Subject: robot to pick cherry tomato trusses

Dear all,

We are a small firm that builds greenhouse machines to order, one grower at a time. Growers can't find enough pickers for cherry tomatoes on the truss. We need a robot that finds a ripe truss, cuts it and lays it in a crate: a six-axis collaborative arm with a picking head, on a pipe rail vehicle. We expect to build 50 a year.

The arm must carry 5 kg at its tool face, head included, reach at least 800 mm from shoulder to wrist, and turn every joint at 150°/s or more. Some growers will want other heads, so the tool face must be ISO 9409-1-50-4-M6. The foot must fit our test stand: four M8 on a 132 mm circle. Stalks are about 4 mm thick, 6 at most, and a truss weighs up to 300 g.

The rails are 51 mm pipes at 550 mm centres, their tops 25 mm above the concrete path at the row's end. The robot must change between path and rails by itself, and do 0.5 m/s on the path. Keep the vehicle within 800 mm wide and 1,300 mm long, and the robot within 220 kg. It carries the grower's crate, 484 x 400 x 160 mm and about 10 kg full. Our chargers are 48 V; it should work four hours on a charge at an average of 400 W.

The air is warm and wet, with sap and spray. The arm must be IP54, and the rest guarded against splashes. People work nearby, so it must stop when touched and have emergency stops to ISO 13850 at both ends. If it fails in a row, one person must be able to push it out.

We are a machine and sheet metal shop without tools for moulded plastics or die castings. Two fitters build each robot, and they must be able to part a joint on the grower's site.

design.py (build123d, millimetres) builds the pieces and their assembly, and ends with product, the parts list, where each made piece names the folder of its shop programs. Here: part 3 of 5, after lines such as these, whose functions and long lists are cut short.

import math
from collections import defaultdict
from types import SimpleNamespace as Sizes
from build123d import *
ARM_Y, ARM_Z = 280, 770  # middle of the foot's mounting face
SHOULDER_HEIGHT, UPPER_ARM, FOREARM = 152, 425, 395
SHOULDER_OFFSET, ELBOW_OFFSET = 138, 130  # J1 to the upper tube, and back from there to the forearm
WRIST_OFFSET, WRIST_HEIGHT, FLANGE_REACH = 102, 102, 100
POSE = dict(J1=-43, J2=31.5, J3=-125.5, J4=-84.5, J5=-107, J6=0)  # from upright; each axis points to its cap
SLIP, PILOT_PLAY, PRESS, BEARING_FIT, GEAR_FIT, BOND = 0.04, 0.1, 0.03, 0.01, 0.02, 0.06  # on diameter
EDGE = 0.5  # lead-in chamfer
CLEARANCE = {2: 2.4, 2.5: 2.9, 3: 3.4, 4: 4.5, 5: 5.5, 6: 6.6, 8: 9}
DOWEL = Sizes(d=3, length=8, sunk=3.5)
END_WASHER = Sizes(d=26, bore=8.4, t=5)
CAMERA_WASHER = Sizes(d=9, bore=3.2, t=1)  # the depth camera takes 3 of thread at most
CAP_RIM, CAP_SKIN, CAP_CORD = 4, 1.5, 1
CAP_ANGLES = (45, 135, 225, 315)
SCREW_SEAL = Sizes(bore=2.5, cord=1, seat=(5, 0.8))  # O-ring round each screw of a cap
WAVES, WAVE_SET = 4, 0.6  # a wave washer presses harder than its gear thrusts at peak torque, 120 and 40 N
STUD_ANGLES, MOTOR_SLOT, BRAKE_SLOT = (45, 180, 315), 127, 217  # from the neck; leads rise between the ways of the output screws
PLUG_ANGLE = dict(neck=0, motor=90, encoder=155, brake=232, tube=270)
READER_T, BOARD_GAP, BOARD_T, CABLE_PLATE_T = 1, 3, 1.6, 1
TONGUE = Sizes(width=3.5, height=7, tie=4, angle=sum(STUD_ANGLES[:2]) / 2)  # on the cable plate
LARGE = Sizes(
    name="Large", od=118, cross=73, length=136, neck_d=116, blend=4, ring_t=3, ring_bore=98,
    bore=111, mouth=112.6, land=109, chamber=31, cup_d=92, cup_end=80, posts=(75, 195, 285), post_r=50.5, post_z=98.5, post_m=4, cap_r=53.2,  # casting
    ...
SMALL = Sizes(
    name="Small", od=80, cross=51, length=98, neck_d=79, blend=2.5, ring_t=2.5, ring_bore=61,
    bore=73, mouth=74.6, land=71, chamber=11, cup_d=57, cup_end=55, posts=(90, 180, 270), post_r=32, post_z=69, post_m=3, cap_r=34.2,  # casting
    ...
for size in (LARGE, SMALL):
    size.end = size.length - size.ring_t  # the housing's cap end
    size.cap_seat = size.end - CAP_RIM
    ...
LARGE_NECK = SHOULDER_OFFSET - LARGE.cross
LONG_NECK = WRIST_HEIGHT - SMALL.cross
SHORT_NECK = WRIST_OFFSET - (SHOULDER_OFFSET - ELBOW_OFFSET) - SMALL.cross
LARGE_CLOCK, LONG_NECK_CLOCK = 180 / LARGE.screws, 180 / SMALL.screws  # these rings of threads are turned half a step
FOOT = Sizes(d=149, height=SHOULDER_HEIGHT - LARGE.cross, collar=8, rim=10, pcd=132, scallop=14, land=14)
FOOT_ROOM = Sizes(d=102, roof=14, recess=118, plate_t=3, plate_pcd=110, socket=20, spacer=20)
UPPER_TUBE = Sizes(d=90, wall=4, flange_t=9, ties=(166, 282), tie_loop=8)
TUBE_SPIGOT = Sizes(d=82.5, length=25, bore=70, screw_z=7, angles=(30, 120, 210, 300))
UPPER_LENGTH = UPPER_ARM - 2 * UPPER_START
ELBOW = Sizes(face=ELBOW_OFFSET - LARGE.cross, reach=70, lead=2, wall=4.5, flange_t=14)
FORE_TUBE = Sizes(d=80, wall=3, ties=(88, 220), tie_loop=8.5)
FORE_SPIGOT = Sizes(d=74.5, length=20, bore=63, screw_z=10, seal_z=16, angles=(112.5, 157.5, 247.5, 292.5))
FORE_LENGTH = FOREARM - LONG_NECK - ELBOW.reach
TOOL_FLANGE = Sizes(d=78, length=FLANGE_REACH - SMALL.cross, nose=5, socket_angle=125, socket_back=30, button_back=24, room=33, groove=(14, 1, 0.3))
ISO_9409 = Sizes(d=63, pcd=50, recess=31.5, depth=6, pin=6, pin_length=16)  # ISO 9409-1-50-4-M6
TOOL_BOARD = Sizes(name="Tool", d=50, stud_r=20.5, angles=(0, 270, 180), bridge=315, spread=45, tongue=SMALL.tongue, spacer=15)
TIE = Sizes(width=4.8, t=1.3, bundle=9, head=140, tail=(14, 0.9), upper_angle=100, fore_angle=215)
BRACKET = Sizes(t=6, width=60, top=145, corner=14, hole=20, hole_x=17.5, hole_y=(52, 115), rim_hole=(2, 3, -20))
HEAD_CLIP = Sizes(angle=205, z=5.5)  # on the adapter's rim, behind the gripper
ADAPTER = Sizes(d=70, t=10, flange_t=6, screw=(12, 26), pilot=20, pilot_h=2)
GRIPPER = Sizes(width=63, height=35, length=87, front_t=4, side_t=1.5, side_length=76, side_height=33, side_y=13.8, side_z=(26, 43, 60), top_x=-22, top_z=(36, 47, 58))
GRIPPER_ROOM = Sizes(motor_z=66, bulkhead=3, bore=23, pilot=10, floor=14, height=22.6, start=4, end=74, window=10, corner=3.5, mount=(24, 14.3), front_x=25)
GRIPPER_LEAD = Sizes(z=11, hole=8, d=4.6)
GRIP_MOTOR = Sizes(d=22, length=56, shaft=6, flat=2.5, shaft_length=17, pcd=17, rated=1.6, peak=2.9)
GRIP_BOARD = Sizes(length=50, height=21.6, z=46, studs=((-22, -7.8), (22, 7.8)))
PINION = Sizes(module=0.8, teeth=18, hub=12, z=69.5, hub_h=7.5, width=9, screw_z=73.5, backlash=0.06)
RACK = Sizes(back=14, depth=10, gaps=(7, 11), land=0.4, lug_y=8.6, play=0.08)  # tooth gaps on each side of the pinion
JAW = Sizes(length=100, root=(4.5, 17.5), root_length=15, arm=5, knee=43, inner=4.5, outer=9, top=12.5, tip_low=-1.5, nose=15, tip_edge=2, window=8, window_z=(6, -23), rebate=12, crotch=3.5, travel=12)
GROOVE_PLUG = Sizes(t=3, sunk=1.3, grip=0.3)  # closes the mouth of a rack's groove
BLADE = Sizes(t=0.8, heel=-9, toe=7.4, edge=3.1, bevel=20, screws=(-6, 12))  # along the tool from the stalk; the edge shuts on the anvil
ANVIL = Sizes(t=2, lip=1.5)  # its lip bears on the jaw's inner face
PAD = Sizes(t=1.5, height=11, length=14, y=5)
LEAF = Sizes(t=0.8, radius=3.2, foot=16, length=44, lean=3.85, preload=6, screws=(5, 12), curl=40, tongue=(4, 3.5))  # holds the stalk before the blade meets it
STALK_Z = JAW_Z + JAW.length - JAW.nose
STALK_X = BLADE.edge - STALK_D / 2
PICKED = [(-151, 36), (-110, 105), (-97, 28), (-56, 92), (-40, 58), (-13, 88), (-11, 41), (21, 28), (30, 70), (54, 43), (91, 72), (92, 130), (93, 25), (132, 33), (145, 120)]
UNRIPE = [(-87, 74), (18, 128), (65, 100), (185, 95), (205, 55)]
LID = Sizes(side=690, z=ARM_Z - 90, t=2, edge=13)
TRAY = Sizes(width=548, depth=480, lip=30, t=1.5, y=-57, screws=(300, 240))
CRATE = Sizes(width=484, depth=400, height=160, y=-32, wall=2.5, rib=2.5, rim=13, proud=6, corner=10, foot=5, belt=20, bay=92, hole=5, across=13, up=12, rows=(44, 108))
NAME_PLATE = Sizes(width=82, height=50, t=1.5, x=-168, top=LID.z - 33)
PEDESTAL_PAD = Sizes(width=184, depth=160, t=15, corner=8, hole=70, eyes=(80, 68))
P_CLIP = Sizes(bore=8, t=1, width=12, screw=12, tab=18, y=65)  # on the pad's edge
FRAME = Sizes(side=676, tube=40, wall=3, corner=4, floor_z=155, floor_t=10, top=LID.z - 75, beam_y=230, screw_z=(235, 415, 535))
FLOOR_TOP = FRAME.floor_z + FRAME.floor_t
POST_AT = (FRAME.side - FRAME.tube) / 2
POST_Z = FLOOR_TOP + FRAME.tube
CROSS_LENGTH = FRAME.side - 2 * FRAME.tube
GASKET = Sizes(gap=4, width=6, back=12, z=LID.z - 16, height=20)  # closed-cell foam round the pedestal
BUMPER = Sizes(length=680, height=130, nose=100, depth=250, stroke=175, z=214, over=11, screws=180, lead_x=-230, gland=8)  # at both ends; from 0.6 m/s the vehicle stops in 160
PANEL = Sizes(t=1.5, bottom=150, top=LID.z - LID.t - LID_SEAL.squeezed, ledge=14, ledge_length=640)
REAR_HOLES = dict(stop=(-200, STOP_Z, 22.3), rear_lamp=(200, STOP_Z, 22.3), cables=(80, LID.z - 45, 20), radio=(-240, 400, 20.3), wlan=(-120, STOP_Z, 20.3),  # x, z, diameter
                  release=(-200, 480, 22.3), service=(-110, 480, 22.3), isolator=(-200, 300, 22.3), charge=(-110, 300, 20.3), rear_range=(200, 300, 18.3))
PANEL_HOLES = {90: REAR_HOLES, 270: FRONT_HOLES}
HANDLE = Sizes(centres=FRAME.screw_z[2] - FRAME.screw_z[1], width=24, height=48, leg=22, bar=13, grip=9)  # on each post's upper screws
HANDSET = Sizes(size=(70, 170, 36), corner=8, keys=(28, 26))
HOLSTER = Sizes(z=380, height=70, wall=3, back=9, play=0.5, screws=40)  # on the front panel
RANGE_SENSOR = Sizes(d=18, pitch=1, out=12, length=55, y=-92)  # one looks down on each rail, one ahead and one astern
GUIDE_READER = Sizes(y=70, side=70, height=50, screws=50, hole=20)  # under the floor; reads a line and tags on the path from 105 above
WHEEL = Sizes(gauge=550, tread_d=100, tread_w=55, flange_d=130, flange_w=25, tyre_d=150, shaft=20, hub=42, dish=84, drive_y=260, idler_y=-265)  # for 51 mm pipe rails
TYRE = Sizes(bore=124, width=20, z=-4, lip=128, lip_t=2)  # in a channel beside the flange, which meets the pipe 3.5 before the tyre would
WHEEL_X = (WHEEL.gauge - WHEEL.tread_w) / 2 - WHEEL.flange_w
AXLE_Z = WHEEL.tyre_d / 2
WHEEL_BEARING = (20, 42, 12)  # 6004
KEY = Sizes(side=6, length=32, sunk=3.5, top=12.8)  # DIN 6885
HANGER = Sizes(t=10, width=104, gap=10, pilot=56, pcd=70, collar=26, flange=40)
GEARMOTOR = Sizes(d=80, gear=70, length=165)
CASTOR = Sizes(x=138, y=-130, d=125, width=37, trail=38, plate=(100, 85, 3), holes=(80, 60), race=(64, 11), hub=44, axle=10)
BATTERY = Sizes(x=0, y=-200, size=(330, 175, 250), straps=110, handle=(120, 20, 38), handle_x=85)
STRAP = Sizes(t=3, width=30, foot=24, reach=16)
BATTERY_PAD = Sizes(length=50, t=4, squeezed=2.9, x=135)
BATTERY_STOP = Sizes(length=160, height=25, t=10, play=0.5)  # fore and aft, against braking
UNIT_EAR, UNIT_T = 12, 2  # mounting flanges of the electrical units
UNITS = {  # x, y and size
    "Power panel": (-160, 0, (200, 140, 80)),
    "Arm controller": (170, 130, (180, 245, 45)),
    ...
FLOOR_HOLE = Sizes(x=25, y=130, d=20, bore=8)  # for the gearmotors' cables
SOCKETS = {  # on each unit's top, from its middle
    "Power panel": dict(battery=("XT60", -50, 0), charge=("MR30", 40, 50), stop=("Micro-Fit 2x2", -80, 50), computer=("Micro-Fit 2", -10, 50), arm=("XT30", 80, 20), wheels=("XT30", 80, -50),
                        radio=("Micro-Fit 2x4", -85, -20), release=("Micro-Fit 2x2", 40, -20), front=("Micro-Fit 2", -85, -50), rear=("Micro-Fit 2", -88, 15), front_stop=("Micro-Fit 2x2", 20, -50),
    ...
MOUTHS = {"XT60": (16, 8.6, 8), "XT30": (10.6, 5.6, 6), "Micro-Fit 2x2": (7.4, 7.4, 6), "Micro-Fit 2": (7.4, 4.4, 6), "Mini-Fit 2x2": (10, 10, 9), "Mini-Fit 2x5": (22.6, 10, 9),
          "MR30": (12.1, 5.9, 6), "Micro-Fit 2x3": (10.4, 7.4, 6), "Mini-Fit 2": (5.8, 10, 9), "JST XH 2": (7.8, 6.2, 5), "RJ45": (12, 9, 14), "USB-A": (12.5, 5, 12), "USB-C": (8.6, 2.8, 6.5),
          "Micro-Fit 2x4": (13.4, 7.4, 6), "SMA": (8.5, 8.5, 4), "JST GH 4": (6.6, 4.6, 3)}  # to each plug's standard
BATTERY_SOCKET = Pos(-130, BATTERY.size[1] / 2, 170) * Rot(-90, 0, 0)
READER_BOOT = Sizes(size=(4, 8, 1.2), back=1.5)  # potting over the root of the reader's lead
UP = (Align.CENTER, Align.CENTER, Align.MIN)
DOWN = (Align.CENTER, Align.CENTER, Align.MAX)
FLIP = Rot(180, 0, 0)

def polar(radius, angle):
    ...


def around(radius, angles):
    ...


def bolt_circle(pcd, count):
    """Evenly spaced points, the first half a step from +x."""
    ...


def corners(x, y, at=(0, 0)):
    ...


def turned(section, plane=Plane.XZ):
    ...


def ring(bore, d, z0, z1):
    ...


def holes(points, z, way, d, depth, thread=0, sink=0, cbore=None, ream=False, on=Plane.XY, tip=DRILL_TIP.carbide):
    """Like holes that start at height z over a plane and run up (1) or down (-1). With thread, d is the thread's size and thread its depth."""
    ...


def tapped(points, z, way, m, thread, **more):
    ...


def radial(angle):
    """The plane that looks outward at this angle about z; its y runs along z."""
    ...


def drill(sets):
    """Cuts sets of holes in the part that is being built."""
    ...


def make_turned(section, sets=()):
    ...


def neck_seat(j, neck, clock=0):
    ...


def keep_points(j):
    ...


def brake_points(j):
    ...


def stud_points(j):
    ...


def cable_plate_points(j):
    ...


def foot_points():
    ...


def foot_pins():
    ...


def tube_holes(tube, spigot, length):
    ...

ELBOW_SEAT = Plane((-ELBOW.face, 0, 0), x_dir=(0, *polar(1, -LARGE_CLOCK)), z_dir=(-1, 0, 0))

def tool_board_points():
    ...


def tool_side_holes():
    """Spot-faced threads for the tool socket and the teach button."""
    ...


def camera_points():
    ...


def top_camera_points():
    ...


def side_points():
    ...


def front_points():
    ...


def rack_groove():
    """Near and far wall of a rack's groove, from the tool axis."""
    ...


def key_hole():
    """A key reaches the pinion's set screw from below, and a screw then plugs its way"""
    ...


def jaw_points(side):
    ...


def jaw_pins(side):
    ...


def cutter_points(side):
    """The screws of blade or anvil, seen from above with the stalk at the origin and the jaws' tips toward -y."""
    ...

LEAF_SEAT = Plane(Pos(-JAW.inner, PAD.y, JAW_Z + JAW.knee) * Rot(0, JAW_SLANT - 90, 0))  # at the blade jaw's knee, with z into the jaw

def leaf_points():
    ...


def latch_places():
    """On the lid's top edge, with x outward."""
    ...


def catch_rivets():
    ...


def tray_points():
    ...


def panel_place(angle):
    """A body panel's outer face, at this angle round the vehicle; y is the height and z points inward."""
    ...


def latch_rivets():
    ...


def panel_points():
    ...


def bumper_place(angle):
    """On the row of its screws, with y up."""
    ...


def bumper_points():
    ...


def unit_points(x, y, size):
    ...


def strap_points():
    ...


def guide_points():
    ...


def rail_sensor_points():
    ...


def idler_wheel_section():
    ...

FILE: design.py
def bearing_spacer_section():
    """Between an idler's inner rings, so that the end screw's pull passes no ball."""
    bore, od, width = WHEEL_BEARING
    return ring(bore + 0.2, HANGER.collar, width, WHEEL.hub - width)


def make_bearing_spacer():
    return make_turned(bearing_spacer_section())


def make_idler_wheel():
    return make_turned(idler_wheel_section())


def make_tyre():
    """Warmed, stretched over the channel's low lip, and bonded."""
    bore, front = TYRE.bore + BOND, TYRE.z + TYRE.width
    return make_turned([(bore, TYRE.z), (WHEEL.tyre_d, TYRE.z, 2), (WHEEL.tyre_d, front, 2), (bore, front)])


def stub_axle_section():
    back, seat = 0.5 - HANGER.gap - HANGER.t, WHEEL.shaft - 0.01
    return [(0, back), (WHEEL.shaft, back, EDGE), (WHEEL.shaft, -HANGER.gap), (HANGER.flange, -HANGER.gap, EDGE), (HANGER.flange, -3, EDGE), (HANGER.collar, -3), (HANGER.collar, 0),
            (seat, 0), (seat, WHEEL.hub - 0.5, EDGE), (0, WHEEL.hub - 0.5)]


def stub_axle_holes():
    return [tapped([(0, 0)], WHEEL.hub - 0.5, -1, 8, 16), tapped([(0, 0)], 0.5 - HANGER.gap - HANGER.t, 1, 8, 16)]


def make_stub_axle():
    return make_turned(stub_axle_section(), stub_axle_holes())


def make_end_washer():
    return make_turned(ring(END_WASHER.bore, END_WASHER.d, 0, END_WASHER.t))


def gearmotor_threads():
    return [tapped(bolt_circle(HANGER.pcd, 4), -HANGER.gap - HANGER.t, -1, 6, 12)]


def make_gearmotor():
    g, face = GEARMOTOR, -HANGER.gap - HANGER.t
    with BuildPart() as case:
        revolve(turned([(0, face - g.gear), (g.d, face - g.gear), (g.d, face, 1), (HANGER.pilot, face), (HANGER.pilot, face + 4, EDGE), (HANGER.collar + 0.2, face + 4), (HANGER.collar + 0.2, face - 30), (0, face - 30)]), Axis.Z)
        with BuildSketch(Plane.XY.offset(face - g.gear)):
            RectangleRounded(g.d, g.d, 10)
        extrude(amount=g.gear - g.length)
        drill(gearmotor_threads())
    return case.part


def make_key():
    with BuildPart() as key:
        with BuildSketch(Plane.YZ.offset(WHEEL.shaft / 2 - KEY.sunk)):
            with Locations((0, WHEEL.hub / 2)):
                SlotOverall(KEY.length, KEY.side, rotation=90)
        extrude(amount=KEY.side)
    return key.part


def make_gearmotor_shaft():
    key, back, end = make_key(), -HANGER.gap - HANGER.t - 29.9, WHEEL.hub - 0.5
    with BuildPart() as shaft:
        revolve(turned([(0, back), (HANGER.collar, back), (HANGER.collar, 0), (WHEEL.shaft - 0.02, 0), (WHEEL.shaft - 0.02, end, EDGE), (0, end)]), Axis.Z)
        add(key, mode=Mode.SUBTRACT)
        drill(stub_axle_holes()[:1])
    return shaft.part


def make_castor_plate():
    with BuildPart() as plate:
        with BuildSketch():
            RectangleRounded(*CASTOR.plate[:2], 8)
            with GridLocations(*CASTOR.holes, 2, 2):
                Circle(CLEARANCE[8] / 2, mode=Mode.SUBTRACT)
        extrude(amount=-CASTOR.plate[2])
        Cylinder(CASTOR.race[0] / 2, CASTOR.race[1], align=DOWN)
        Cylinder(CASTOR.axle, CASTOR.race[1] + 10, align=DOWN)
    return plate.part


CASTOR_AXLE = Pos(-CASTOR.trail, 0, CASTOR.d / 2 - FRAME.floor_z) * Rot(90, 0, 0)


def make_castor_fork():
    c, top, axle = CASTOR, -CASTOR.race[1] - 0.1, CASTOR_AXLE.position
    with BuildPart() as fork:
        with BuildSketch(Plane.XZ):
            Polygon((-c.race[0] / 2, top), (axle.X - 14, axle.Z), (axle.X - 8, axle.Z - 12), (axle.X + 10, axle.Z - 12), (c.race[0] / 3, top - 25), (c.race[0] / 3, top), align=None)
        extrude(amount=c.hub / 2 + 3, both=True)
        with Locations((0, 0, top - 10)):
            Box(2 * c.d, c.hub, c.d, align=DOWN, mode=Mode.SUBTRACT)
        with Locations((0, 0, top)):
            Cylinder(c.race[0] / 2, 10, align=DOWN)
            Cylinder(c.axle + 0.05, 10, align=DOWN, mode=Mode.SUBTRACT)
        with Locations(CASTOR_AXLE):
            Cylinder(c.axle / 2, c.hub + 16)
    return fork.part


def make_castor_wheel():
    c, hub = CASTOR, CASTOR.hub / 2 - 0.1
    half = [(c.axle + 0.1, hub), (30, hub), (34, 6), (c.d - 30, 6), (c.d - 26, c.width / 2), (c.d, c.width / 2, 5)]
    return make_turned([*half, *[(d, -z, *edge) for d, z, *edge in reversed(half)]])


def socket_mouth(kind):
    """The room for a plug, round the socket's contact carrier."""
    width, height, depth = MOUTHS[kind]
    with BuildPart() as mouth:
        Box(width, height, depth, align=DOWN)
        with Locations((0, 0, -1)):
            Box(0.6 * width, height / 3, depth, align=DOWN, mode=Mode.SUBTRACT)
    return mouth.part


def make_battery():
    mouth = socket_mouth("XT60")
    with BuildPart() as battery:
        with BuildSketch():
            RectangleRounded(*BATTERY.size[:2], 8)
        extrude(amount=BATTERY.size[2])
        fillet(battery.edges().group_by(Axis.Z)[-1], 4)
        length, width, height = BATTERY.handle
        with BuildSketch(Plane.XZ):
            with Locations(*[(way * BATTERY.handle_x, BATTERY.size[2]) for way in (-1, 1)]):
                RectangleRounded(length, 2 * height, 15)
                RectangleRounded(length - 20, 2 * height - 20, 5, mode=Mode.SUBTRACT)
        extrude(amount=width / 2, both=True)
        with Locations(BATTERY_SOCKET):
            add(mouth, mode=Mode.SUBTRACT)
    return battery.part


def strap_sizes():
    """Half of its outside span, its height, and the outer end of a foot."""
    half = BATTERY.size[0] / 2 + STRAP.t + 0.5
    return half, BATTERY.size[2] + BATTERY_PAD.squeezed + STRAP.t, half + STRAP.foot


def make_battery_strap():
    t, (half, top, end) = STRAP.t, strap_sizes()
    with BuildPart() as strap:
        with BuildSketch(Plane.XZ) as section:
            Polygon((0, top - t), (half - t, top - t), (half - t, 0), (end, 0), (end, t), (half, t), (half, top), (0, top), align=None)
            for x, z, radius in ((half - t, top - t, t), (half, t, t), (half - t, 0, 2 * t), (half, top, 2 * t)):
                fillet(section.vertices().sort_by_distance((x, z, 0))[0], radius)
            mirror(about=Plane.YZ)
        extrude(amount=STRAP.width / 2, both=True)
        drill([holes([(way * (BATTERY.size[0] / 2 + STRAP.reach), 0) for way in (-1, 1)], t, -1, CLEARANCE[6], t)])
    return strap.part


def battery_stop_plan():
    with BuildSketch() as plan:
        Rectangle(BATTERY_STOP.length, BATTERY_STOP.height, align=(Align.CENTER, Align.MIN))
    return plan.sketch


def make_battery_stop():
    with BuildPart() as stop:
        extrude(battery_stop_plan(), BATTERY_STOP.t)
    return stop.part


def make_battery_pad():
    with BuildPart() as pad:
        Box(BATTERY_PAD.length, STRAP.width, BATTERY_PAD.t, align=UP)
    return pad.part


def make_unit(name):
    """A closed electrical unit on a base plate with two flanges."""
    size = UNITS[name][2]
    mouths = [Pos(x, y, size[2]) * socket_mouth(kind) for kind, x, y in SOCKETS[name].values()]
    with BuildPart() as unit:
        with BuildSketch():
            RectangleRounded(size[0] + 2 * UNIT_EAR, size[1], 3)
            with Locations(*unit_points(0, 0, size)):
                Circle(CLEARANCE[5] / 2, mode=Mode.SUBTRACT)
        extrude(amount=UNIT_T)
        Box(*size, align=UP)
        with Locations((0, 0, size[2] / 2)), GridLocations(12, size[1], size[0] // 14, 2):  # cooling ribs
            Box(6, 6, size[2] - 12, mode=Mode.SUBTRACT)
        add(mouths, mode=Mode.SUBTRACT)
    return unit.part


def panel_body(depth):
    """What a fitting for a 22 mm panel hole has behind its bezel."""
    return [(0, -depth), (21, -depth), (21, -13), (22, -13), (22, 0)]


def make_stop_button():
    return make_turned([*panel_body(47), (29.5, 0), (29.5, 11), (20, 11), (20, 20), (40, 24), (40, 39, 5), (0, 39)])


def make_warning_lamp():
    return make_turned([*panel_body(40), (29.5, 0), (29.5, 5), (27, 5), (27, 16, 4), (0, 16)])


def make_service_socket():
    return make_turned([*panel_body(40), (29.5, 0), (29.5, 6), (27, 6), (27, 7), (29.5, 7), (29.5, 16, 2), (0, 16)])


def make_key_switch():
    with BuildPart() as switch:
        revolve(turned([*panel_body(47), (29.5, 0), (29.5, 11, 1), (18, 11), (18, 20, 1), (0, 20)]), Axis.Z)
        with BuildSketch(Plane.XZ):
            with Locations((0, 29)):
                RectangleRounded(22, 20, 6)
        extrude(amount=1.2, both=True)
    return switch.part


def make_aerial():
    return make_turned([(0, -14), (20, -14), (20, 0), (50, 0), (46, 23, 5), (0, 23)])


def make_range_sensor():
    s = RANGE_SENSOR
    return make_turned([(0, s.out - s.length), (s.d, s.out - s.length, EDGE), (s.d, s.out, EDGE), (s.d - 4, s.out), (s.d - 4, s.out - 0.5), (0, s.out - 0.5)])


def guide_reader_threads():
    return [tapped(guide_points(), 0, -1, 5, 8)]


def make_guide_reader():
    g = GUIDE_READER
    with BuildPart() as reader:
        with BuildSketch():
            with Locations((0, g.y)):
                RectangleRounded(g.side, g.side, 6)
        extrude(amount=-g.height)
        with Locations((0, g.y, -g.height)):  # window
            Cylinder(0.4 * g.side, 1.5, align=UP, mode=Mode.SUBTRACT)
        drill(guide_reader_threads())
    return reader.part


def make_handle():
    h = HANDLE
    with BuildPart() as handle:
        with BuildSketch(Plane.YZ):
            RectangleRounded(h.centres + h.leg, 2 * h.height, h.bar)
            RectangleRounded(h.centres - h.leg, 2 * (h.height - h.bar), h.bar, mode=Mode.SUBTRACT)
            Rectangle(2 * h.centres, h.height, align=(Align.CENTER, Align.MAX), mode=Mode.SUBTRACT)
        extrude(amount=h.width / 2, both=True)
        fillet([edge for edge in handle.edges() if abs(edge.center().X) > 1 and edge.center().Z > 1], 4)
        drill([holes(around(h.centres / 2, (90, 270)), h.height, -1, CLEARANCE[5], h.height, cbore=(10, h.height - h.grip))])
    return handle.part


def holster_points():
    return [(way * HOLSTER.screws / 2, HOLSTER.height / 2) for way in (-1, 1)]


def holster_threads():
    return [tapped(holster_points(), 0, 1, 5, HOLSTER.back)]


def make_holster():
    """A pocket, open at the top; its back lies on z = 0 and its floor's top on y = 0."""
    h, (width, _, depth) = HOLSTER, HANDSET.size
    standing = (Align.CENTER, Align.MIN, Align.MIN)
    with BuildPart() as holster:
        with Locations((0, -h.wall)):
            Box(width + 2 * (h.play + h.wall), h.height + h.wall, h.back + depth + 2 * h.play + h.wall, align=standing)
        with Locations((0, 0, h.back)):
            Box(width + 2 * h.play, h.height, depth + 2 * h.play, align=standing, mode=Mode.SUBTRACT)
        drill(holster_threads())
    return holster.part


def make_handset():
    """Stop button on top; display, and keys for reset, start, mode and jog."""
    width, length, depth = HANDSET.size
    with BuildPart() as handset:
        with BuildSketch(Plane.XZ):
            with Locations((0, depth / 2)):
                RectangleRounded(width, depth, HANDSET.corner)
        extrude(amount=-length)
        with Locations((0, 0.4 * length, depth)), GridLocations(*HANDSET.keys, 2, 4):
            Cylinder(9, 1, align=DOWN, mode=Mode.SUBTRACT)
        with Locations((0, 0.85 * length, depth)):
            Box(0.65 * width, 0.16 * length, 1, align=DOWN, mode=Mode.SUBTRACT)
        top = Plane((0, length, depth / 2), x_dir=(1, 0, 0), z_dir=(0, 0, 1))
        revolve(turned([(0, 0), (18, 0), (18, 8), (30, 10), (30, 20, 3), (0, 20)], top), Axis(top.origin, top.y_dir))
    return handset.part


def make_isolator():
    with BuildPart() as switch:
        revolve(turned([*panel_body(40), (48, 0), (48, 8, 2), (0, 8)]), Axis.Z)
        with BuildSketch(Plane.XY.offset(8)):
            SlotOverall(42, 10)
        extrude(amount=16)
    return switch.part


# ================================================================ where the pieces go
PLACES, BODIES, JOINS = defaultdict(list), defaultdict(list, vehicle=[]), []
PLUS_Z, MINUS_Z = (0, 0, 1), (0, 0, -1)
WORLD = Location()
BASE = Pos(0, ARM_Y, ARM_Z)
SHOULDER = BASE * Pos(0, 0, SHOULDER_HEIGHT) * Rot(0, 0, POSE["J1"])
UPPER = SHOULDER * Pos(-SHOULDER_OFFSET, 0, 0) * Rot(-POSE["J2"], 0, 0)
FORE = UPPER * Pos(ELBOW_OFFSET, 0, UPPER_ARM) * Rot(-POSE["J3"], 0, 0)
WRIST_1 = FORE * Pos(-SMALL.cross - SHORT_NECK, 0, FOREARM) * Rot(POSE["J4"], 0, 0)
WRIST_2 = WRIST_1 * Pos(0, 0, WRIST_HEIGHT) * Rot(0, 0, -90 - POSE["J5"])
TOOL = WRIST_2 * Rot(0, POSE["J6"], 0) * Pos(0, -FLANGE_REACH, 0) * Rot(90, 0, 0)
HAND = TOOL * Pos(0, 0, BRACKET.t + ADAPTER.t + ADAPTER.flange_t)


def point(frame, x=0, y=0, z=0):
    return [round(v, 3) for v in (frame * Pos(x, y, z)).position]


def way(frame, direction=PLUS_Z):
    return [round(v, 6) for v in ((frame * Pos(*direction)).position - frame.position).normalized()]


def at(piece, body, *places):
    """Places copies of a piece on a body, and gives their names."""
    names = [f"{piece}-{len(PLACES[piece]) + k + 1}" for k in range(len(places))]
    PLACES[piece] += places
    BODIES[body] += names
    return names


def spots(frame, points, z=0, turn=WORLD):
    return [frame * Pos(x, y, z) * turn for x, y in points]


def put(copies, frame=WORLD, direction=PLUS_Z, travel=60):
    return {"put": copies, "from": way(frame, direction), "travel": travel}


def lead(copies, *moves):
    """A step of several straight moves, from the place outward."""
    return {"put": copies, "path": [list(move) for move in moves]}


def fasten(piece, body, places, travel=50):
    """Steps that set screws or rivets, each along its own axis."""
    steps = {}
    for name, place in zip(at(piece, body, *places), places):
        steps.setdefault(tuple(round(v, 2) for v in way(place)), put([], place, travel=travel))["put"].append(name)
    return list(steps.values())


def group(name, steps, frame=WORLD, direction=PLUS_Z, travel=60):
    return [{"group": name, "steps": steps}, put([f"@{name}"], frame, direction, travel)]


def join(how, copies, other):
    JOINS.extend([copy, other[0], how] for copy in copies)
    return copies


def barrel(name, j, housing, body, output, link, centre, cap, neck):
    """A joint whose housing lies on this body; its output flange is bolted to the other."""
    frame = link * Plane(Vector(centre) - Vector(cap) * j.cross, x_dir=neck, z_dir=cap).location
    return Sizes(name=name, j=j, piece=housing, body=body, output=output, frame=frame)


J1 = barrel("J1", LARGE, "Large housing", "shoulder", "vehicle", SHOULDER, (0, 0, 0), PLUS_Z, (-1, 0, 0))
J2 = barrel("J2", LARGE, "Large housing", "upper arm", "shoulder", UPPER, (0, 0, 0), (-1, 0, 0), PLUS_Z)
J3 = barrel("J3", LARGE, "Large housing", "upper arm", "forearm", UPPER, (0, 0, UPPER_ARM), (-1, 0, 0), MINUS_Z)
J4 = barrel("J4", SMALL, "Small housing", "forearm", "wrist 1", FORE, (0, 0, FOREARM), (1, 0, 0), MINUS_Z)
J5 = barrel("J5", SMALL, "Short housing", "wrist 1", "wrist 2", WRIST_1, (0, 0, 0), MINUS_Z, (1, 0, 0))
J6 = barrel("J6", SMALL, "Small housing", "wrist 2", "tool", WRIST_2, (0, 0, 0), (0, 1, 0), MINUS_Z)
AXES = [J1, J2, J3, J4, J5, J6]
J1.seat = BASE * Pos(0, 0, FOOT.height)
J2.seat = J1.frame * neck_seat(LARGE, LARGE_NECK, LARGE_CLOCK).location
J3.seat = FORE * ELBOW_SEAT.location
J4.seat = J5.frame * neck_seat(SMALL, SHORT_NECK).location
J5.seat = J6.frame * neck_seat(SMALL, LONG_NECK, LONG_NECK_CLOCK).location
J6.seat = TOOL * Pos(0, 0, -TOOL_FLANGE.length) * FLIP

def joint_module(axis):
    """A joint as it is built and run in on the bench: motor, gear, brake, encoders and drive."""
    j, frame, seat, body, output, rotor, far = axis.j, axis.frame, axis.seat, axis.body, axis.output, f"{axis.name} rotor", axis.j.length

    def part(piece, on=body, z=0):
        return at(f"{j.name} {piece}", on, (seat if on == output else frame) * Pos(0, 0, z))

    def bearing(z):
        return join("press", part("shaft bearing inner ring", rotor, z), shaft) + part("shaft bearing outer ring", z=z)

    axis.housing, shaft, flange = at(axis.piece, body, frame), part("motor shaft", rotor), part("output flange", output)
    axis.stack, axis.windings = join("glue", part("motor stator"), axis.housing), part("motor windings")
    axis.rotor, axis.cam, axis.flexspline = join("glue", part("motor rotor", rotor), shaft), part("wave generator", rotor), part("flexspline", output)
    axis.brake, axis.reader, axis.board = part("brake coil"), part("encoder reader"), part("drive board", z=j.board_z)
    axis.plate = at(f"{j.name} cable plate", body, frame * Pos(0, 0, j.cable_plate_z) * Rot(0, 0, TONGUE.angle))
    dowel = at("Dowel 3x8", output, seat * Pos(j.pcd / 2, 0, DOWEL.sunk - DOWEL.length))
    return [
        {"put": axis.housing},
        put(join("press", part("lip seal", z=j.web + 1 + j.seal_w), axis.housing), frame, MINUS_Z),
        put(axis.stack + axis.windings, frame, travel=far),
        *group(f"{axis.name} shaft", [{"put": shaft}, put(axis.rotor, frame, MINUS_Z), put(bearing(j.front_z), frame, MINUS_Z), put(bearing(j.rear_z), frame)], frame, travel=far),
        put(part("wave washer", z=j.rear_z + j.bearing_w - WAVE_SET / 2), frame, travel=far),
        put(part("rear plate"), frame, travel=far),
        *fasten(f"Button screw M{j.post_m}x{2 * j.post_m + 2}", body, spots(frame, around(j.post_r, j.posts), j.reader_z)),
        put(axis.cam, frame, MINUS_Z),
        put(join("snap", part("circlip", rotor, j.gear_z - j.clip[1]), shaft), frame, MINUS_Z),
        put(join("press", part("V-ring", rotor, j.flange_t), shaft), frame, MINUS_Z),
        put(part("circular spline"), frame, MINUS_Z),
        put(part("crossed roller bearing inner ring") + part("crossed roller bearing outer ring", output), frame, MINUS_Z),
        *fasten(f"Screw M{j.m}x{j.gear_screw}", body, spots(frame, bolt_circle(j.gear_pcd, j.screws), j.gear_head, FLIP), 60),
        put(axis.flexspline, frame, MINUS_Z),
        *group(f"{axis.name} output", [{"put": flange}, put(join("press", part("cable tube", output) + dowel, flange), frame, MINUS_Z, far)], frame, MINUS_Z, far),
        *fasten(f"Sunk screw M3x{j.keep_screw}", output, spots(seat, keep_points(j), 0, FLIP)),
        put(join("glue", part("wiper ring"), axis.housing), frame, MINUS_Z),
        put(axis.brake + part("brake armature") + part("brake disc", rotor), frame),
        *fasten(f"Screw M{j.brake_m}x{j.brake_screw}", body, spots(frame, brake_points(j), j.brake_head), 70),
        put(join("press", part("motor encoder ring", rotor), shaft), frame),
        put(part("steady bearing inner ring", output, j.steady_z) + part("steady bearing outer ring", rotor, j.steady_z), frame),
        put(part("output encoder ring", output), frame),
        put(part("encoder lock ring", output), frame),
        put(axis.reader, frame),
        put(at(f"Spacer {BOARD_GAP}", body, *spots(frame, stud_points(j), j.reader_top)), frame),
        put(axis.board, frame),
        *fasten("Screw M2.5x10", body, spots(frame, stud_points(j)[2:], j.board_z + BOARD_T)),
        put(at(f"Spacer {j.spacer}", body, *spots(frame, stud_points(j)[:2], j.board_z + BOARD_T)), frame),
        put(axis.plate, frame),
        *fasten(f"Screw M2.5x{j.spacer + 10}", body, spots(frame, stud_points(j)[:2], j.cable_plate_z + CABLE_PLATE_T)),
    ]


def output_screws(axis):
    """Driven from the cap end, past the motor, into the next link."""
    j = axis.j
    return fasten(f"Screw M{j.m}x{j.screw}", axis.output, spots(axis.seat, bolt_circle(j.pcd, j.screws), j.roller_z + j.roller_w), j.length + 20)


def close_cap(axis):
    j, frame, body = axis.j, axis.frame, axis.body
    cap, seal = at(f"{j.name} cap", body, frame), at(f"{j.name} cap O-ring", body, frame * Pos(0, 0, j.cap_seat + CAP_RIM / 2))
    rings = at("Screw O-ring", body, *spots(frame, around(j.cap_r, CAP_ANGLES), j.cap_seat - SCREW_SEAL.seat[1] / 2))
    return [put(rings, frame, travel=30), *group(f"{axis.name} cap", [{"put": cap}, put(seal, frame)], frame, travel=30), put(at(f"{j.name} cap ring", body, frame), frame, travel=30),
            *fasten("Sunk screw M2.5x12", body, spots(frame, around(j.cap_r, CAP_ANGLES), j.length), 30)]


def tube_screws(screw, body, frame, tube, spigot, length):
    return fasten(screw, body, [frame * mouth.location for h in tube_holes(tube, spigot, length) for mouth in h.mouths], 20)


def bolt_to_neck(axis, piece, seat, screw, grip):
    """A tube's end piece on a housing's neck."""
    end = at(piece, axis.body, seat)
    dowel = join("press", at("Dowel 3x8", axis.body, seat * Pos(axis.j.pcd / 2, 0, DOWEL.sunk - DOWEL.length)), end)
    return [*group(f"{axis.name} tube end", [{"put": end}, put(dowel, seat, MINUS_Z)], seat), *fasten(screw, axis.body, spots(seat, bolt_circle(axis.j.pcd, axis.j.screws), grip))]


TOOL_SOCKET, TEACH_BUTTON = (J6.seat * h.mouths[0].offset(-h.cbore[1]).location for h in tool_side_holes())
TOOL_SOCKET = Plane(TOOL_SOCKET.position, x_dir=way(TOOL, polar(1, TOOL_FLANGE.socket_angle - 90)), z_dir=way(TOOL_SOCKET)).location
ARM_SOCKET = BASE * Pos(0, 0, 3) * FLIP
UPPER_SEATS = [axis.frame * neck_seat(LARGE, LARGE_NECK, LARGE_CLOCK).location for axis in (J2, J3)]
FOOT_BRIDGE = Sizes(piece="Small cable plate", size=SMALL, body="vehicle", spacer=FOOT_ROOM.spacer, place=ARM_SOCKET * FLIP * Pos(0, 0, FOOT_ROOM.plate_t + FOOT_ROOM.spacer))
TOOL_BRIDGE = Sizes(piece="Tool cable plate", size=TOOL_BOARD, body="tool", spacer=TOOL_BOARD.spacer,
                    place=J6.seat * Pos(0, 0, BOARD_GAP + BOARD_T + TOOL_BOARD.spacer - TOOL_FLANGE.room) * Rot(0, 0, TOOL_BOARD.bridge))


def tie_bridge(b):
    """Keeps the twist of J1 from the arm socket's solder cups, and that of J6 from the tool board's plug."""
    points, b.plate = cable_plate_points(b.size), at(b.piece, b.body, b.place)
    return [put(at(f"Spacer {b.spacer}", b.body, *spots(b.place, points, -b.spacer)), b.place), put(b.plate, b.place), *fasten("Screw M2.5x25", b.body, spots(b.place, points, CABLE_PLATE_T))]


def build_arm():
    upper, fore = UPPER_SEATS[0] * Pos(0, 0, UPPER_TUBE.flange_t), FORE * Pos(0, 0, ELBOW.reach)
    upper_tube, fore_tube, elbow = at("Upper tube", "upper arm", upper), at("Forearm tube", "forearm", fore), at("Elbow", "forearm", FORE)
    join("glue", ["Tube flange-1", "Tube flange-2"], upper_tube)
    join("glue", elbow, fore_tube)
    wrist = J4.frame * neck_seat(SMALL, LONG_NECK, LONG_NECK_CLOCK).location  # its spigot is only screwed, so that the wrist comes off
    modules = {axis.name: joint_module(axis) for axis in AXES}
    floor = -TOOL_FLANGE.room
    foot = [{"put": at("Foot", "vehicle", BASE)},
            *group("arm socket", [{"put": at("Socket plate", "vehicle", ARM_SOCKET * FLIP)}, put(at("Arm socket", "vehicle", ARM_SOCKET), ARM_SOCKET),
                                  put(at("Panel nut M20", "vehicle", ARM_SOCKET * FLIP * Pos(0, 0, FOOT_ROOM.plate_t))), *tie_bridge(FOOT_BRIDGE)], ARM_SOCKET),
            *fasten("Button screw M3x8", "vehicle", spots(ARM_SOCKET, bolt_circle(FOOT_ROOM.plate_pcd, 4)))]
    flange = [{"put": at("Tool flange", "tool", J6.seat)},
              put(at(f"Spacer {BOARD_GAP}", "tool", *spots(J6.seat, tool_board_points(), floor)), J6.seat),
              put(at("Tool board", "tool", J6.seat * Pos(0, 0, floor + BOARD_GAP)), J6.seat),
              *fasten("Screw M2.5x10", "tool", spots(J6.seat, tool_board_points()[2:], floor + BOARD_GAP + BOARD_T)),
              put(at("Tool socket", "tool", TOOL_SOCKET), TOOL_SOCKET), put(at("Teach button", "tool", TEACH_BUTTON), TEACH_BUTTON), *tie_bridge(TOOL_BRIDGE)]
    return [
        put(join("press", at("Dowel 6x16", "vehicle", *spots(BASE, foot_pins(), -ISO_9409.pin_length / 2)), ["Pedestal pad-1"])),
        *group("foot", foot), *fasten("Screw M8x25", "vehicle", spots(BASE, foot_points(), FOOT.land), 100),
        *group("J1", modules["J1"], J1.frame), *output_screws(J1),
        *group("J2", modules["J2"], J2.frame), *output_screws(J2),
        *bolt_to_neck(J2, "Tube flange", UPPER_SEATS[0], "Screw M4x16", UPPER_TUBE.flange_t), put(upper_tube, upper),
        *group("J3", modules["J3"] + bolt_to_neck(J3, "Tube flange", UPPER_SEATS[1], "Screw M4x16", UPPER_TUBE.flange_t), upper),
        *tube_screws("Sunk screw M4x10", "upper arm", upper, UPPER_TUBE, TUBE_SPIGOT, UPPER_LENGTH),
        {"put": join("press", at("Band", "upper arm", *[seat * Pos(0, 0, UPPER_TUBE.flange_t) for seat in UPPER_SEATS]), upper_tube), "in_place": "opened"},  # closed rings, parked on the tube and slid to its ends
        put(elbow, J3.frame, MINUS_Z, 30), *output_screws(J3), put(fore_tube, fore),
        *group("J4", modules["J4"] + bolt_to_neck(J4, "Forearm spigot", wrist, "Screw M3x25", FORE_SPIGOT.length)
               + [put(at("Spigot O-ring", "forearm", wrist * Pos(0, 0, FORE_SPIGOT.seal_z)), wrist)], fore),
        *tube_screws("Sunk screw M4x8", "forearm", fore, FORE_TUBE, FORE_SPIGOT, FORE_LENGTH),
        *group("J5", modules["J5"], J4.frame, MINUS_Z), *output_screws(J4),
        *group("J6", modules["J6"], J5.frame, MINUS_Z), *output_screws(J5),
        *group("tool flange", flange, TOOL), *output_screws(J6),
        *[step for axis in AXES for step in close_cap(axis)],
    ]


GRIP_BOARD_PLACE = HAND * Plane((-GRIPPER_ROOM.floor - BOARD_GAP, 0, GRIP_BOARD.z), x_dir=(0, 0, 1), z_dir=(-1, 0, 0)).location
LEAD_PLATE = HAND * Plane.YZ.offset(-GRIPPER.width / 2 - GRIPPER.side_t).location


def build_jaw(side, name, body):
    """A jaw with its leaf and blade, or its pad and anvil, screwed and dowelled to the lug of its rack."""
    jaw, lug, top = at(name, body, HAND), HAND * Plane.XZ.location, HAND * Pos(0, JAW.top, STALK_Z) * Rot(-90, 0, 0)
    steps, outward = [{"put": jaw}], WORLD if side > 0 else FLIP
    if side < 0:
        seat = HAND * LEAF_SEAT.offset(-LEAF.t).location
        steps += [put(at("Grip leaf", body, seat), seat, MINUS_Z), *fasten("Screw M2x6", body, spots(seat, leaf_points(), 0, FLIP))]
    else:
        steps += [put(join("glue", at("Jaw pad", body, HAND * Plane.YZ.offset(JAW.inner - PAD.t).location * Pos(PAD.y, STALK_Z)), jaw), HAND, (-1, 0, 0))]
    cutter, t = ("Blade", BLADE.t) if side < 0 else ("Anvil", ANVIL.t)
    steps += [put(at(cutter, body, top), top), *fasten("Screw M2x6", body, spots(top, cutter_points(side), t))]
    dowels = join("press", at("Dowel 3x8", body, *spots(lug, jaw_pins(side), side * (JAW.top - DOWEL.length), outward)), jaw)
    return [*group(body, steps, HAND, travel=110), *fasten("Screw M3x10", body, spots(lug, jaw_points(side), side * JAW.top, outward)), put(dowels, lug * outward, travel=30)]


def build_head():
    motor, right = HAND * Pos(0, 0, GRIPPER_ROOM.motor_z), HAND * Plane.YZ.offset(GRIPPER.width / 2).location
    face, coupling, front = TOOL * Pos(0, 0, BRACKET.t), HAND * Pos(0, 0, -ADAPTER.flange_t), HAND * Pos(0, 0, GRIPPER.length + GRIPPER.front_t)
    sides = [HAND * radial(angle).offset(GRIPPER.width / 2 - GROOVE_PLUG.sunk).location for angle in (0, 180)]
    mouths = [(side * sum(rack_groove()) / 2, GRIPPER.length - RACK.depth / 2) for side in (-1, 1)]
    gripper = [
        {"put": at("Gripper body", "tool", HAND)},
        put(at("Gripper gearmotor", "tool", motor) + at("Gripper gearmotor shaft", "pinion", motor), HAND, MINUS_Z, 100),
        *fasten("Screw M2x6", "tool", spots(motor, bolt_circle(GRIP_MOTOR.pcd, 4), GRIPPER_ROOM.bulkhead)),
        put(at("Pinion", "pinion", HAND * Pos(0, 0, PINION.z)), HAND),
        *fasten("Set screw M3x4", "pinion", [HAND * Pos(0, -GRIP_MOTOR.flat - 4, PINION.screw_z) * Rot(90, 0, 0)]),
        *fasten("Button screw M4x6", "tool", [HAND * key_hole()[0].mouths[0].location]),
        put(at("Rack", "blade jaw", HAND) + at("Rack", "anvil jaw", HAND * Rot(0, 0, 180)), HAND),
        put(at("Front plate", "tool", HAND * Pos(0, 0, GRIPPER.length)), HAND),
        *fasten("Sunk screw M3x12", "tool", spots(front, front_points())),
        *[put(join("glue", at("Groove plug", "tool", *spots(side, mouths)), ["Gripper body-1"]), side) for side in sides],
        put(at("Shutter", "blade jaw", front) + at("Shutter", "anvil jaw", front * Rot(0, 0, 180)), HAND),
        put(at(f"Spacer {BOARD_GAP}", "tool", *spots(GRIP_BOARD_PLACE, GRIP_BOARD.studs, -BOARD_GAP)), GRIP_BOARD_PLACE),
        put(at("Gripper board", "tool", GRIP_BOARD_PLACE), GRIP_BOARD_PLACE),
        *fasten("Screw M2.5x8", "tool", spots(GRIP_BOARD_PLACE, GRIP_BOARD.studs, BOARD_T)),
        *group("lead plate", [{"put": at("Lead plate", "tool", LEAD_PLATE)}, put(at("Grommet 8", "tool", LEAD_PLATE * Pos(0, GRIPPER_LEAD.z)), LEAD_PLATE)], LEAD_PLATE, MINUS_Z),
        put(at("Side plate", "tool", right), right),
        *fasten("Button screw M2.5x6", "tool", spots(right, side_points(), GRIPPER.side_t) + spots(LEAD_PLATE, side_points(), 0, FLIP)),
        put(at("Gripper flange", "tool", coupling), HAND, MINUS_Z),
        *fasten("Sunk screw M3x12", "tool", spots(coupling, corners(*GRIPPER_ROOM.mount), 0, FLIP)),
        *build_jaw(1, "Anvil jaw", "anvil jaw"), *build_jaw(-1, "Blade jaw", "blade jaw"),
    ]
    cameras = [{"put": at("Camera bracket", "tool", TOOL)}, put(at("Depth camera", "tool", face) + at("Depth camera window", "tool", face), TOOL), put(at("Colour camera", "tool", face), TOOL),
               put(at("Camera washer", "tool", *spots(TOOL, camera_points(), 0, FLIP)), TOOL, MINUS_Z),
               *fasten("Screw M3x10", "tool", spots(TOOL, camera_points(), -CAMERA_WASHER.t, FLIP) + spots(TOOL, top_camera_points(), 0, FLIP))]
    return [
        put(join("press", at("Dowel 6x16", "tool", TOOL * Pos(0, ISO_9409.pcd / 2, -ISO_9409.depth)), ["Tool flange-1"]), TOOL),
        *group("cameras", cameras, TOOL), put(at("Adapter", "tool", face), TOOL),
        *fasten("Sunk screw M6x25", "tool", spots(face, bolt_circle(ISO_9409.pcd, 4), ADAPTER.t)),
        *group("gripper", gripper, TOOL), *fasten("Screw M4x14", "tool", spots(HAND, corners(*ADAPTER.screw)), 20),
        put(at("Tool plug", "tool", TOOL_SOCKET), TOOL_SOCKET),
    ]


def wheel_place(side, y):
    """On a wheel's inner face, with z outward."""
    return Plane((side * WHEEL_X, y, AXLE_Z), x_dir=(0, side, 0), z_dir=(side, 0, 0)).location


def castor_place(side):
    return Pos(side * CASTOR.x, CASTOR.y, FRAME.floor_z) * Rot(0, 0, 90)


SIDES = {"left": -1, "right": 1}


def build_frame():
    """Arc welded in a jig."""
    low, high, along_x, along_y = FLOOR_TOP + FRAME.tube / 2, FRAME.top - FRAME.tube / 2, Rot(0, 90, 0), Rot(-90, 0, 0)
    floor = at("Floor", "vehicle", Pos(0, 0, FRAME.floor_z))
    sides = [at("Side rail", "vehicle", *[Pos(x, -FRAME.side / 2, z) * along_y for x in (POST_AT, -POST_AT)]) for z in (low, high)]
    cross = [at("Cross rail", "vehicle", *[Pos(-CROSS_LENGTH / 2, y, z) * along_x for y in ys]) for z, ys in ((low, (-POST_AT, POST_AT)), (high, (-POST_AT, FRAME.beam_y, POST_AT)))]
    posts = at("Post", "vehicle", *[Rot(0, 0, a) * Pos(POST_AT, POST_AT, POST_Z) for a in (0, 270, 90, 180)])
    column, pad = at("Pedestal column", "vehicle", Pos(0, ARM_Y, FRAME.top)), at("Pedestal pad", "vehicle", BASE * Pos(0, 0, -PEDESTAL_PAD.t))
    hangers = [name for piece, y in (("Motor hanger", WHEEL.drive_y), ("Idler hanger", WHEEL.idler_y)) for side in SIDES.values()
               for name in at(piece, "vehicle", wheel_place(side, y) * Pos(0, 0, -HANGER.gap - HANGER.t))]
    stops = at("Battery stop", "vehicle", *[Pos(BATTERY.x, BATTERY.y, FLOOR_TOP) * radial(a).offset(BATTERY.size[1] / 2 + BATTERY_STOP.play).location for a in (90, 270)])
    for level in (0, 1):
        for rail, pair in zip(sides[level], (posts[:2], posts[2:])):
            join("weld", cross[level] + pair, [rail])
    join("weld", sides[0] + cross[0] + hangers + stops, floor)
    join("weld", cross[1][1:] + pad, column)
    return [{"put": floor}, put(hangers, direction=MINUS_Z, travel=20), *[put(pieces) for pieces in (stops, sides[0], cross[0], posts, sides[1], cross[1], column, pad)]]


def end_screw(body, place):
    return [put(at("End washer", body, place), place), *fasten("Screw M8x16", body, [place * Pos(0, 0, END_WASHER.t)])]


def build_running_gear(name, side):
    drive, idler, castor = wheel_place(side, WHEEL.drive_y), wheel_place(side, WHEEL.idler_y), castor_place(side)
    driven, idle = f"{name} drive wheel", f"{name} idler wheel"
    wheel = at("Drive wheel", driven, drive)
    inboard, outboard = [put(at("Wheel bearing inner ring", "vehicle", idler * Pos(0, 0, z)) + join("press", at("Wheel bearing outer ring", idle, idler * Pos(0, 0, z)), [f"Idler wheel-{len(PLACES['Drive wheel'])}"]), idler, direction)
                         for z, direction in ((0, MINUS_Z), (WHEEL.hub - WHEEL_BEARING[2], PLUS_Z))]
    return [
        lead(at("Wheel gearmotor", "vehicle", drive) + at("Wheel gearmotor shaft", driven, drive), (-66 * side, 0, 0), (0, 160, 0)),
        *fasten("Screw M6x20", "vehicle", spots(drive, bolt_circle(HANGER.pcd, 4), -HANGER.gap)),
        put(at("Key", driven, drive), drive, (1, 0, 0), 20),
        *group(driven, [{"put": wheel}, put(join("glue", at("Tyre", driven, drive), wheel), drive, MINUS_Z)], drive), *end_screw(driven, drive * Pos(0, 0, WHEEL.hub)),
        put(at("Stub axle", "vehicle", idler), idler), *end_screw("vehicle", idler * Pos(0, 0, -HANGER.gap - HANGER.t) * FLIP),
        *group(idle, [{"put": at("Idler wheel", idle, idler)}, inboard, put(at("Bearing spacer", "vehicle", idler), idler), outboard], idler),
        *end_screw("vehicle", idler * Pos(0, 0, WHEEL.hub)),
        put(at("Castor plate", "vehicle", castor) + at("Castor fork", f"{name} castor", castor) + at("Castor wheel", f"{name} castor wheel", castor * CASTOR_AXLE), castor, MINUS_Z, 20),
        *[lead(at("Screw M8x12", "vehicle", castor * Pos(x, y, -CASTOR.plate[2]) * FLIP), (0, 0, -14), (-y, 0, 0), (0, 0, -150)) for x, y in corners(CASTOR.holes[0] / 2, CASTOR.holes[1] / 2)],
    ]


def fitting(name):
    """On the outer face of the rear or the front panel, with z outward."""
    angle = 90 if name in REAR_HOLES else 270
    return panel_place(angle).location * Pos(*PANEL_HOLES[angle][name][:2]) * FLIP


HOLSTER_PLACE = Pos(0, 0, HOLSTER.z - BUMPER.z) * bumper_place(270)
RAIL_SENSORS = spots(WORLD, rail_sensor_points(), FRAME.floor_z, FLIP)


def range_sensor(place, wall):
    """Its barrel is clamped in a wall between two nuts."""
    sensor, nut = at("Range sensor", "vehicle", place), f"Panel nut M{RANGE_SENSOR.d}"
    return [*group(f"set {sensor[0]}", [{"put": sensor}, put(at(nut, "vehicle", place), place)], place), put(at(nut, "vehicle", place * FLIP * Pos(0, 0, wall)), place, MINUS_Z)]


def build_controls():
    """Fittings of the end panels. The handset is kept in its holster between runs."""
    steps = [*range_sensor(fitting("rear_range"), PANEL.t), *range_sensor(fitting("front_range"), PANEL.t)]
    for piece, nut, names in (("Emergency stop button", 22, ("stop", "front_stop")), ("Warning lamp", 22, ("rear_lamp", "front_lamp")), ("Aerial", 20, ("radio", "wlan")),
                              ("Brake release switch", 22, ("release",)), ("Service socket", 22, ("service",)), ("Battery isolator switch", 22, ("isolator",)), ("Charging socket", 20, ("charge",))):
        for place in map(fitting, names):
            steps += [put(at(piece, "vehicle", place), place), put(at(f"Panel nut M{nut}", "vehicle", place * FLIP * Pos(0, 0, PANEL.t)), place, MINUS_Z)]
    handset = at("Radio handset", "vehicle", HOLSTER_PLACE * Pos(0, 0, HOLSTER.back + HOLSTER.play))
    return [*steps, put(join("rests", handset, ["Holster-1"]), travel=HOLSTER.height + 5)]


def build_vehicle():
    floor, straps = Pos(0, 0, FLOOR_TOP), [(BATTERY.x, BATTERY.y + side * BATTERY.straps / 2) for side in SIDES.values()]
    steps = build_frame() + [step for name, side in SIDES.items() for step in build_running_gear(name, side)]
    steps += [put(at("Floor grommet", "vehicle", *[Pos(side * FLOOR_HOLE.x, FLOOR_HOLE.y, FRAME.floor_z) for side in SIDES.values()])),
              put(at("Guide reader", "vehicle", Pos(0, 0, FRAME.floor_z)), direction=MINUS_Z), *fasten("Screw M5x16", "vehicle", spots(floor, guide_points())),
              *[step for place in RAIL_SENSORS for step in range_sensor(place, FRAME.floor_t)],
              put(at("Battery", "vehicle", floor * Pos(BATTERY.x, BATTERY.y)), travel=FRAME.top)]
    for place in spots(floor, straps):
        strap = at("Battery strap", "vehicle", place)
        pad = join("glue", at("Battery pad", "vehicle", *spots(place, around(BATTERY_PAD.x, (0, 180)), BATTERY.size[2] + BATTERY_PAD.squeezed - BATTERY_PAD.t)), strap)
        steps += group(f"padded {strap[0]}", [{"put": strap}, put(pad, direction=MINUS_Z, travel=270)], travel=FRAME.top)
    steps += [lead(at(name, "vehicle", floor * Pos(x, y)), (0, 0, 100), (0, 30 - y, 0), (0, 0, FRAME.top)) for name, (x, y, size) in UNITS.items()]
    screws = spots(floor, strap_points(), STRAP.t) + spots(floor, [p for unit in UNITS.values() for p in unit_points(*unit)], UNIT_T)
    steps += [lead(at("Thread lock screw M5x8", "vehicle", *screws), (0, 0, 150), (0, FRAME.side, 0)),
              {"put": join("glue", at("Pedestal gasket", "vehicle", Pos(0, ARM_Y, GASKET.z)), ["Pedestal column-1"]), "in_place": "opened"}]  # slit at the back, and bonded shut
    for piece, angle in (("Right panel", 0), ("Left panel", 180), ("Rear panel", 90), ("Front panel", 270)):
        face = panel_place(angle).location
        panel = at(piece, "vehicle", face)
        if angle % 180:
            fitted = [("Safety bumper", bumper_place(angle), bumper_points())] + [("Holster", HOLSTER_PLACE, holster_points())] * (angle == 270)
            bench = [step for name, place, points in fitted for step in (put(at(name, "vehicle", place), place), *fasten("Thread lock screw M5x8", "vehicle", spots(place, points, -PANEL.t, FLIP)))]
            steps += group(piece.lower(), [{"put": panel}, *bench], face, MINUS_Z)
            upper = [(x, z) for x, z in panel_points() if z > FRAME.screw_z[0]]
            handles = at("Handle", "vehicle", *spots(face, [(side * POST_AT, sum(FRAME.screw_z[1:]) / 2) for side in SIDES.values()], 0, FLIP))
            steps += [*fasten("Thread lock screw M5x8", "vehicle", spots(face, [p for p in panel_points() if p not in upper], 0, FLIP)),
                      put(handles, face, MINUS_Z), *fasten("Screw M5x16", "vehicle", spots(face, upper, -HANDLE.grip, FLIP), 60)]
        else:
            steps += [put(panel, face, MINUS_Z), *fasten("Thread lock screw M5x8", "vehicle", spots(face, panel_points(), 0, FLIP))]
    steps += build_controls()
    plate = panel_place(270).location * Pos(-NAME_PLATE.x, NAME_PLATE.top - NAME_PLATE.height / 2) * FLIP
    top = Pos(0, 0, LID.z) * FLIP
    lid = [{"put": at("Lid", "vehicle", top)}, put(join("glue", at("Lid seal", "vehicle", top * Pos(0, 0, LID.t)), ["Lid-1"]), top), put(at("Tray", "vehicle", Pos(0, TRAY.y, LID.z))),
           put(at("Catch plate", "vehicle", *latch_places())), *fasten("Rivet 3x3.5", "vehicle", catch_rivets() + spots(WORLD, tray_points(), LID.z + TRAY.t))]
    for side in ("Front", "Rear", "Left", "Right"):
        join("rests", ["Lid seal-1"], [f"{side} panel-1"])  # eight latches draw it down; they are drawn shut
    return [*steps, put(at("Charging socket cap", "vehicle", fitting("charge")), fitting("charge")), put(at("Panel grommet", "vehicle", fitting("cables") * FLIP), fitting("cables")),
            put(join("glue", at("Name plate", "vehicle", plate), ["Front panel-1"]), plate),
            {"group": "lid", "steps": lid}, lead(["@lid"], (0, 0, 20), (0, -170, 0), (0, 0, 120)),
            *[lead(at("Toggle latch", "vehicle", place), (0, 0, 4), [30 * v for v in way(place, (1, 0, 0))]) for place in latch_places()],
            *fasten("Rivet 3x3", "vehicle", latch_rivets())]


CLIP_PLACE = BASE * Pos(PEDESTAL_PAD.width / 2, P_CLIP.y, -PEDESTAL_PAD.t / 2)
HEAD_CLIP_PLACE = TOOL * Rot(0, 0, HEAD_CLIP.angle) * Pos(ADAPTER.d / 2, 0, BRACKET.t + HEAD_CLIP.z - P_CLIP.screw) * Rot(-90, 0, 0)
TIE_PLACES = [link * Pos(0, 0, z) * Rot(0, 0, angle) for link, tube, angle in ((FORE, FORE_TUBE, TIE.fore_angle), (UPPER, UPPER_TUBE, TIE.upper_angle)) for z in reversed(tube.ties)]


def cable_clip(body, place):
    return [put(at("Cable clip", body, place), place, (1, 0, 0), 30), *fasten("Thread lock screw M5x8", body, [place * Pos(2 * P_CLIP.t, -P_CLIP.screw) * Rot(0, 90, 0)], 30)]


def finish_off():
    crate = Pos(0, CRATE.y, LID.z + TRAY.t)
    ties = join("tie", at("Forearm cable tie", "forearm", *TIE_PLACES[:2]), ["Forearm tube-1"]) + join("tie", at("Upper cable tie", "upper arm", *TIE_PLACES[2:]), ["Upper tube-1"])
    fruit = at("Tomato", "vehicle", *spots(crate * Pos(0, -CRATE.y), PICKED, CRATE.foot + CRATE.wall)) + at("Unripe tomato", "vehicle", *spots(crate * Pos(0, -CRATE.y), UNRIPE, CRATE.foot + CRATE.wall))
    clips = cable_clip("vehicle", CLIP_PLACE) + cable_clip("tool", HEAD_CLIP_PLACE)
    return [{"put": ties, "in_place": "tied"}, *clips, put(join("rests", at("Crate", "vehicle", crate), ["Tray-1"])), put(join("rests", fruit, ["Crate-1"]), travel=170),
            put(at("Truss", "truss", HAND * Pos(STALK_X, 0, STALK_Z)), HAND, (0, -1, 0), 30)]


ORDER = build_vehicle() + build_arm() + build_head() + finish_off()


# ================================================================ wiring
# Rails
#   48 V battery: 50 Ah, with its own management and 25 A fuse, through the isolator to the power panel.
#   48 V charging, 10 A fuse: the capped socket is dead until the charger's pilot pin closes the panel's charge relay, which also locks out the drives.
#   48 V arm, 8 A: from the panel's slow 8 A fuse and both contactors, through the controller and the foot's socket to the drive boards of J1 to J3.
#   48 V wrist, 2.5 A: from the slow 3 A fuse on J3's board to the boards of J4 to J6 and the tool board.
#   24 V, 4.7 A: from the panel's converter and 5 A fuse to the vision computer, whose USB ports give 5 V to both cameras, and through 1 A fuses to the logic of controller and wheel driver.
#   24 V tool, 0.55 A: from the tool board's converter and 1 A fuse, through the M12 socket and the gripper lead, to the gripper board.
#   24 V sensors, 0.5 A: from the computer's fused outputs to guide reader, range sensors and lamps; the radio receiver has a 1 A fuse in the panel.
#   48 V release, 1.5 A: from the release supply's own battery, which the panel keeps charged, to the release inputs of controller and wheel driver.
# Each joint's board drives its motor (J3) and, behind a 0.5 A fuse, its brake (J4), reads both encoders (J5), and passes supply and CAN on (J1, J2; to the wrist J6).
# The tool board reads the teach button (J3); the gripper board drives the jaws' motor and reads its encoder (J2).
# The wheel driver serves each wheel's motor, brake and encoder through one cable.
# The attendant carries the radio handset, which starts a row, jogs vehicle and arm, and shows faults. Its stop button, or a lost link, opens the receiver's two safety contacts.
# These, either stop button or either bumper open the two stop channels of controller and wheel driver, which brake under power and stay awake on 24 V (stop category 1).
# The safety relay drops both contactors 0.8 s later; the controller then empties the arm's bus into the brake resistor, so that all brakes close whatever the boards do.
# The same resistor takes what the arm gives back above 60 V. Only the handset's reset key pulls the contactors in again, so that this is done from outside the knife's reach.
# The computer steers along the path's line by the guide reader, to 2 mm, and stops at each row's tag. Two range sensors tell it that the rails are under the wheels,
# which then roll on 100 in place of 150, and two find the row's ends. Both lamps flash and sound for 2 s before any move. WLAN and the service socket carry the operator's pages.
# The key switch, turned either way, locks the contactors out. At "wheels" the release supply opens both wheel brakes, and the vehicle is pushed or towed by its handles.
# At "arm" it feeds the arm's bus: the boards short their windings as dampers, and open their brakes while the teach button is held.
BUS_COLOURS = {"+48V": "red", "GND": "black", "CANH": "yellow", "CANL": "green"}
ENCODER_NETS = ("+3V3", "GND", "SCK", "MISO", "MOSI", "CS_MOTOR", "CS_OUTPUT", "GND")
ENCODER_COLOURS = ("red", "black", "yellow", "green", "blue", "white", "violet", "grey")
EITHER_SOCKET = "both bus sockets carry the same pins, so either plug serves in either"


def harness(name, after, ends, runs, **more):
    return {"name": name, "after": after, "ends": ends, "runs": runs, **more}


def on_board(board, ref, **more):
    return {"board": board[0], "ref": ref, **more}


def end(copy, by, frame, out=PLUS_Z, row=(0, 1, 0), **more):
    return {"on": copy, "by": by, "at": point(frame), "out": way(frame, out), "row": way(frame, row), **more}


def pin_to_pin(rows):
    return [[net, f"a.{pin}", f"b.{pin}", size, amps] for pin, (net, size, amps) in enumerate(rows, 1)]


def cable(kind, d, rows, a="a", b="b"):
    return {"kind": kind, "d": d, "from": a, "to": b, "cores": [[net, str(pin), str(pin), colour, amps] for pin, (net, colour, amps) in enumerate(rows, 1)]}


def round_about(axis, radius, angle, z):
    return axis.frame * Rot(0, 0, angle) * Pos(radius, 0, z)


def past_the_board(axis, angle, plug_angle, apex):
    """Up between the board's edge and the wall, and over toward a plug."""
    j = axis.j
    gap = (j.board_d + j.bore) / 4
    return [point(round_about(axis, *place)) for place in ((gap, angle, j.post_z), (gap, angle, apex - 8), (j.board_d / 2 - 2, (angle + plug_angle) / 2, apex))]


def joint_leads(axis):
    j, name, after = axis.j, axis.name, axis.plate[0]
    coil = round_about(axis, j.stator / 2 - j.rim - 1, MOTOR_SLOT, j.plate_z - 1)
    magnet = round_about(axis, j.brake_d / 2, BRAKE_SLOT, j.brake_z + 7)
    reader = round_about(axis, j.board_d / 2 - READER_BOOT.back, j.reader_lead, j.reader_top + READER_BOOT.size[2] / 2)
    over = [point(round_about(axis, j.board_d / 2 + out, angle, j.board_z + z)) for out, angle, z in ((3, j.reader_lead, 3), (1, j.reader_lead, 12), (-3, PLUG_ANGLE["encoder"], 14))]
    return [
        harness(f"{name} motor", after, {"a": end(axis.windings[0], "lead", coil, pitch=1.6), "b": on_board(axis.board, "J3", fitted_in_place=True)},
                [["a", j.leads["motor"], *past_the_board(axis, MOTOR_SLOT, PLUG_ANGLE["motor"] + 5, j.wire_top), "b"]],
                wires=pin_to_pin([(f"PHASE_{phase}", f"{j.power_wire} {colour}", j.amps) for phase, colour in zip("UVW", ("red", "white", "black"))])),
        harness(f"{name} brake", after, {"a": end(axis.brake[0], "lead", magnet, (1, 0, 0), pitch=1.2), "b": on_board(axis.board, "J4")},
                [["a", j.leads["brake"], *past_the_board(axis, BRAKE_SLOT, PLUG_ANGLE["brake"], j.board_z + 14), "b"]],
                wires=pin_to_pin([("+48V_BRAKE", "AWG28 PTFE red", 0.12), ("BRAKE", "AWG28 PTFE blue", 0.12)])),
        harness(f"{name} encoders", after, {"a": end(axis.reader[0], "lead", reader, (1, 0, 0), pitch=0.7), "b": on_board(axis.board, "J5")},
                [["a", j.leads["encoders"], *over, "b"]], wires=pin_to_pin([(net, f"AWG32 PTFE {colour}", 0.04) for net, colour in zip(ENCODER_NETS, ENCODER_COLOURS)])),
    ]


def out_of_neck(axis):
    """From the neck's bus plug to the middle of the neck."""
    j = axis.j
    return [*past_the_board(axis, j.neck_aside, PLUG_ANGLE["neck"], j.wire_top)[::-1], point(axis.frame, (j.board_d + j.bore) / 4, 0, j.cross + 9), point(axis.frame, j.od / 2 + 2, 0, j.cross)]


def bus_wires(power, amps, supply="+48V", signal="AWG22 PTFE"):
    return pin_to_pin([(net, f"{signal} {colour}", 0.05) if "CAN" in net else (net.replace("+48V", supply), f"{power} {colour}", amps) for net, colour in BUS_COLOURS.items()])


def tie_on(plate, place, size):
    eye = place * Pos(size.tongue - 1.8, 0, TONGUE.tie)
    return {"tie": plate[0], "at": point(eye), "along": way(eye)}
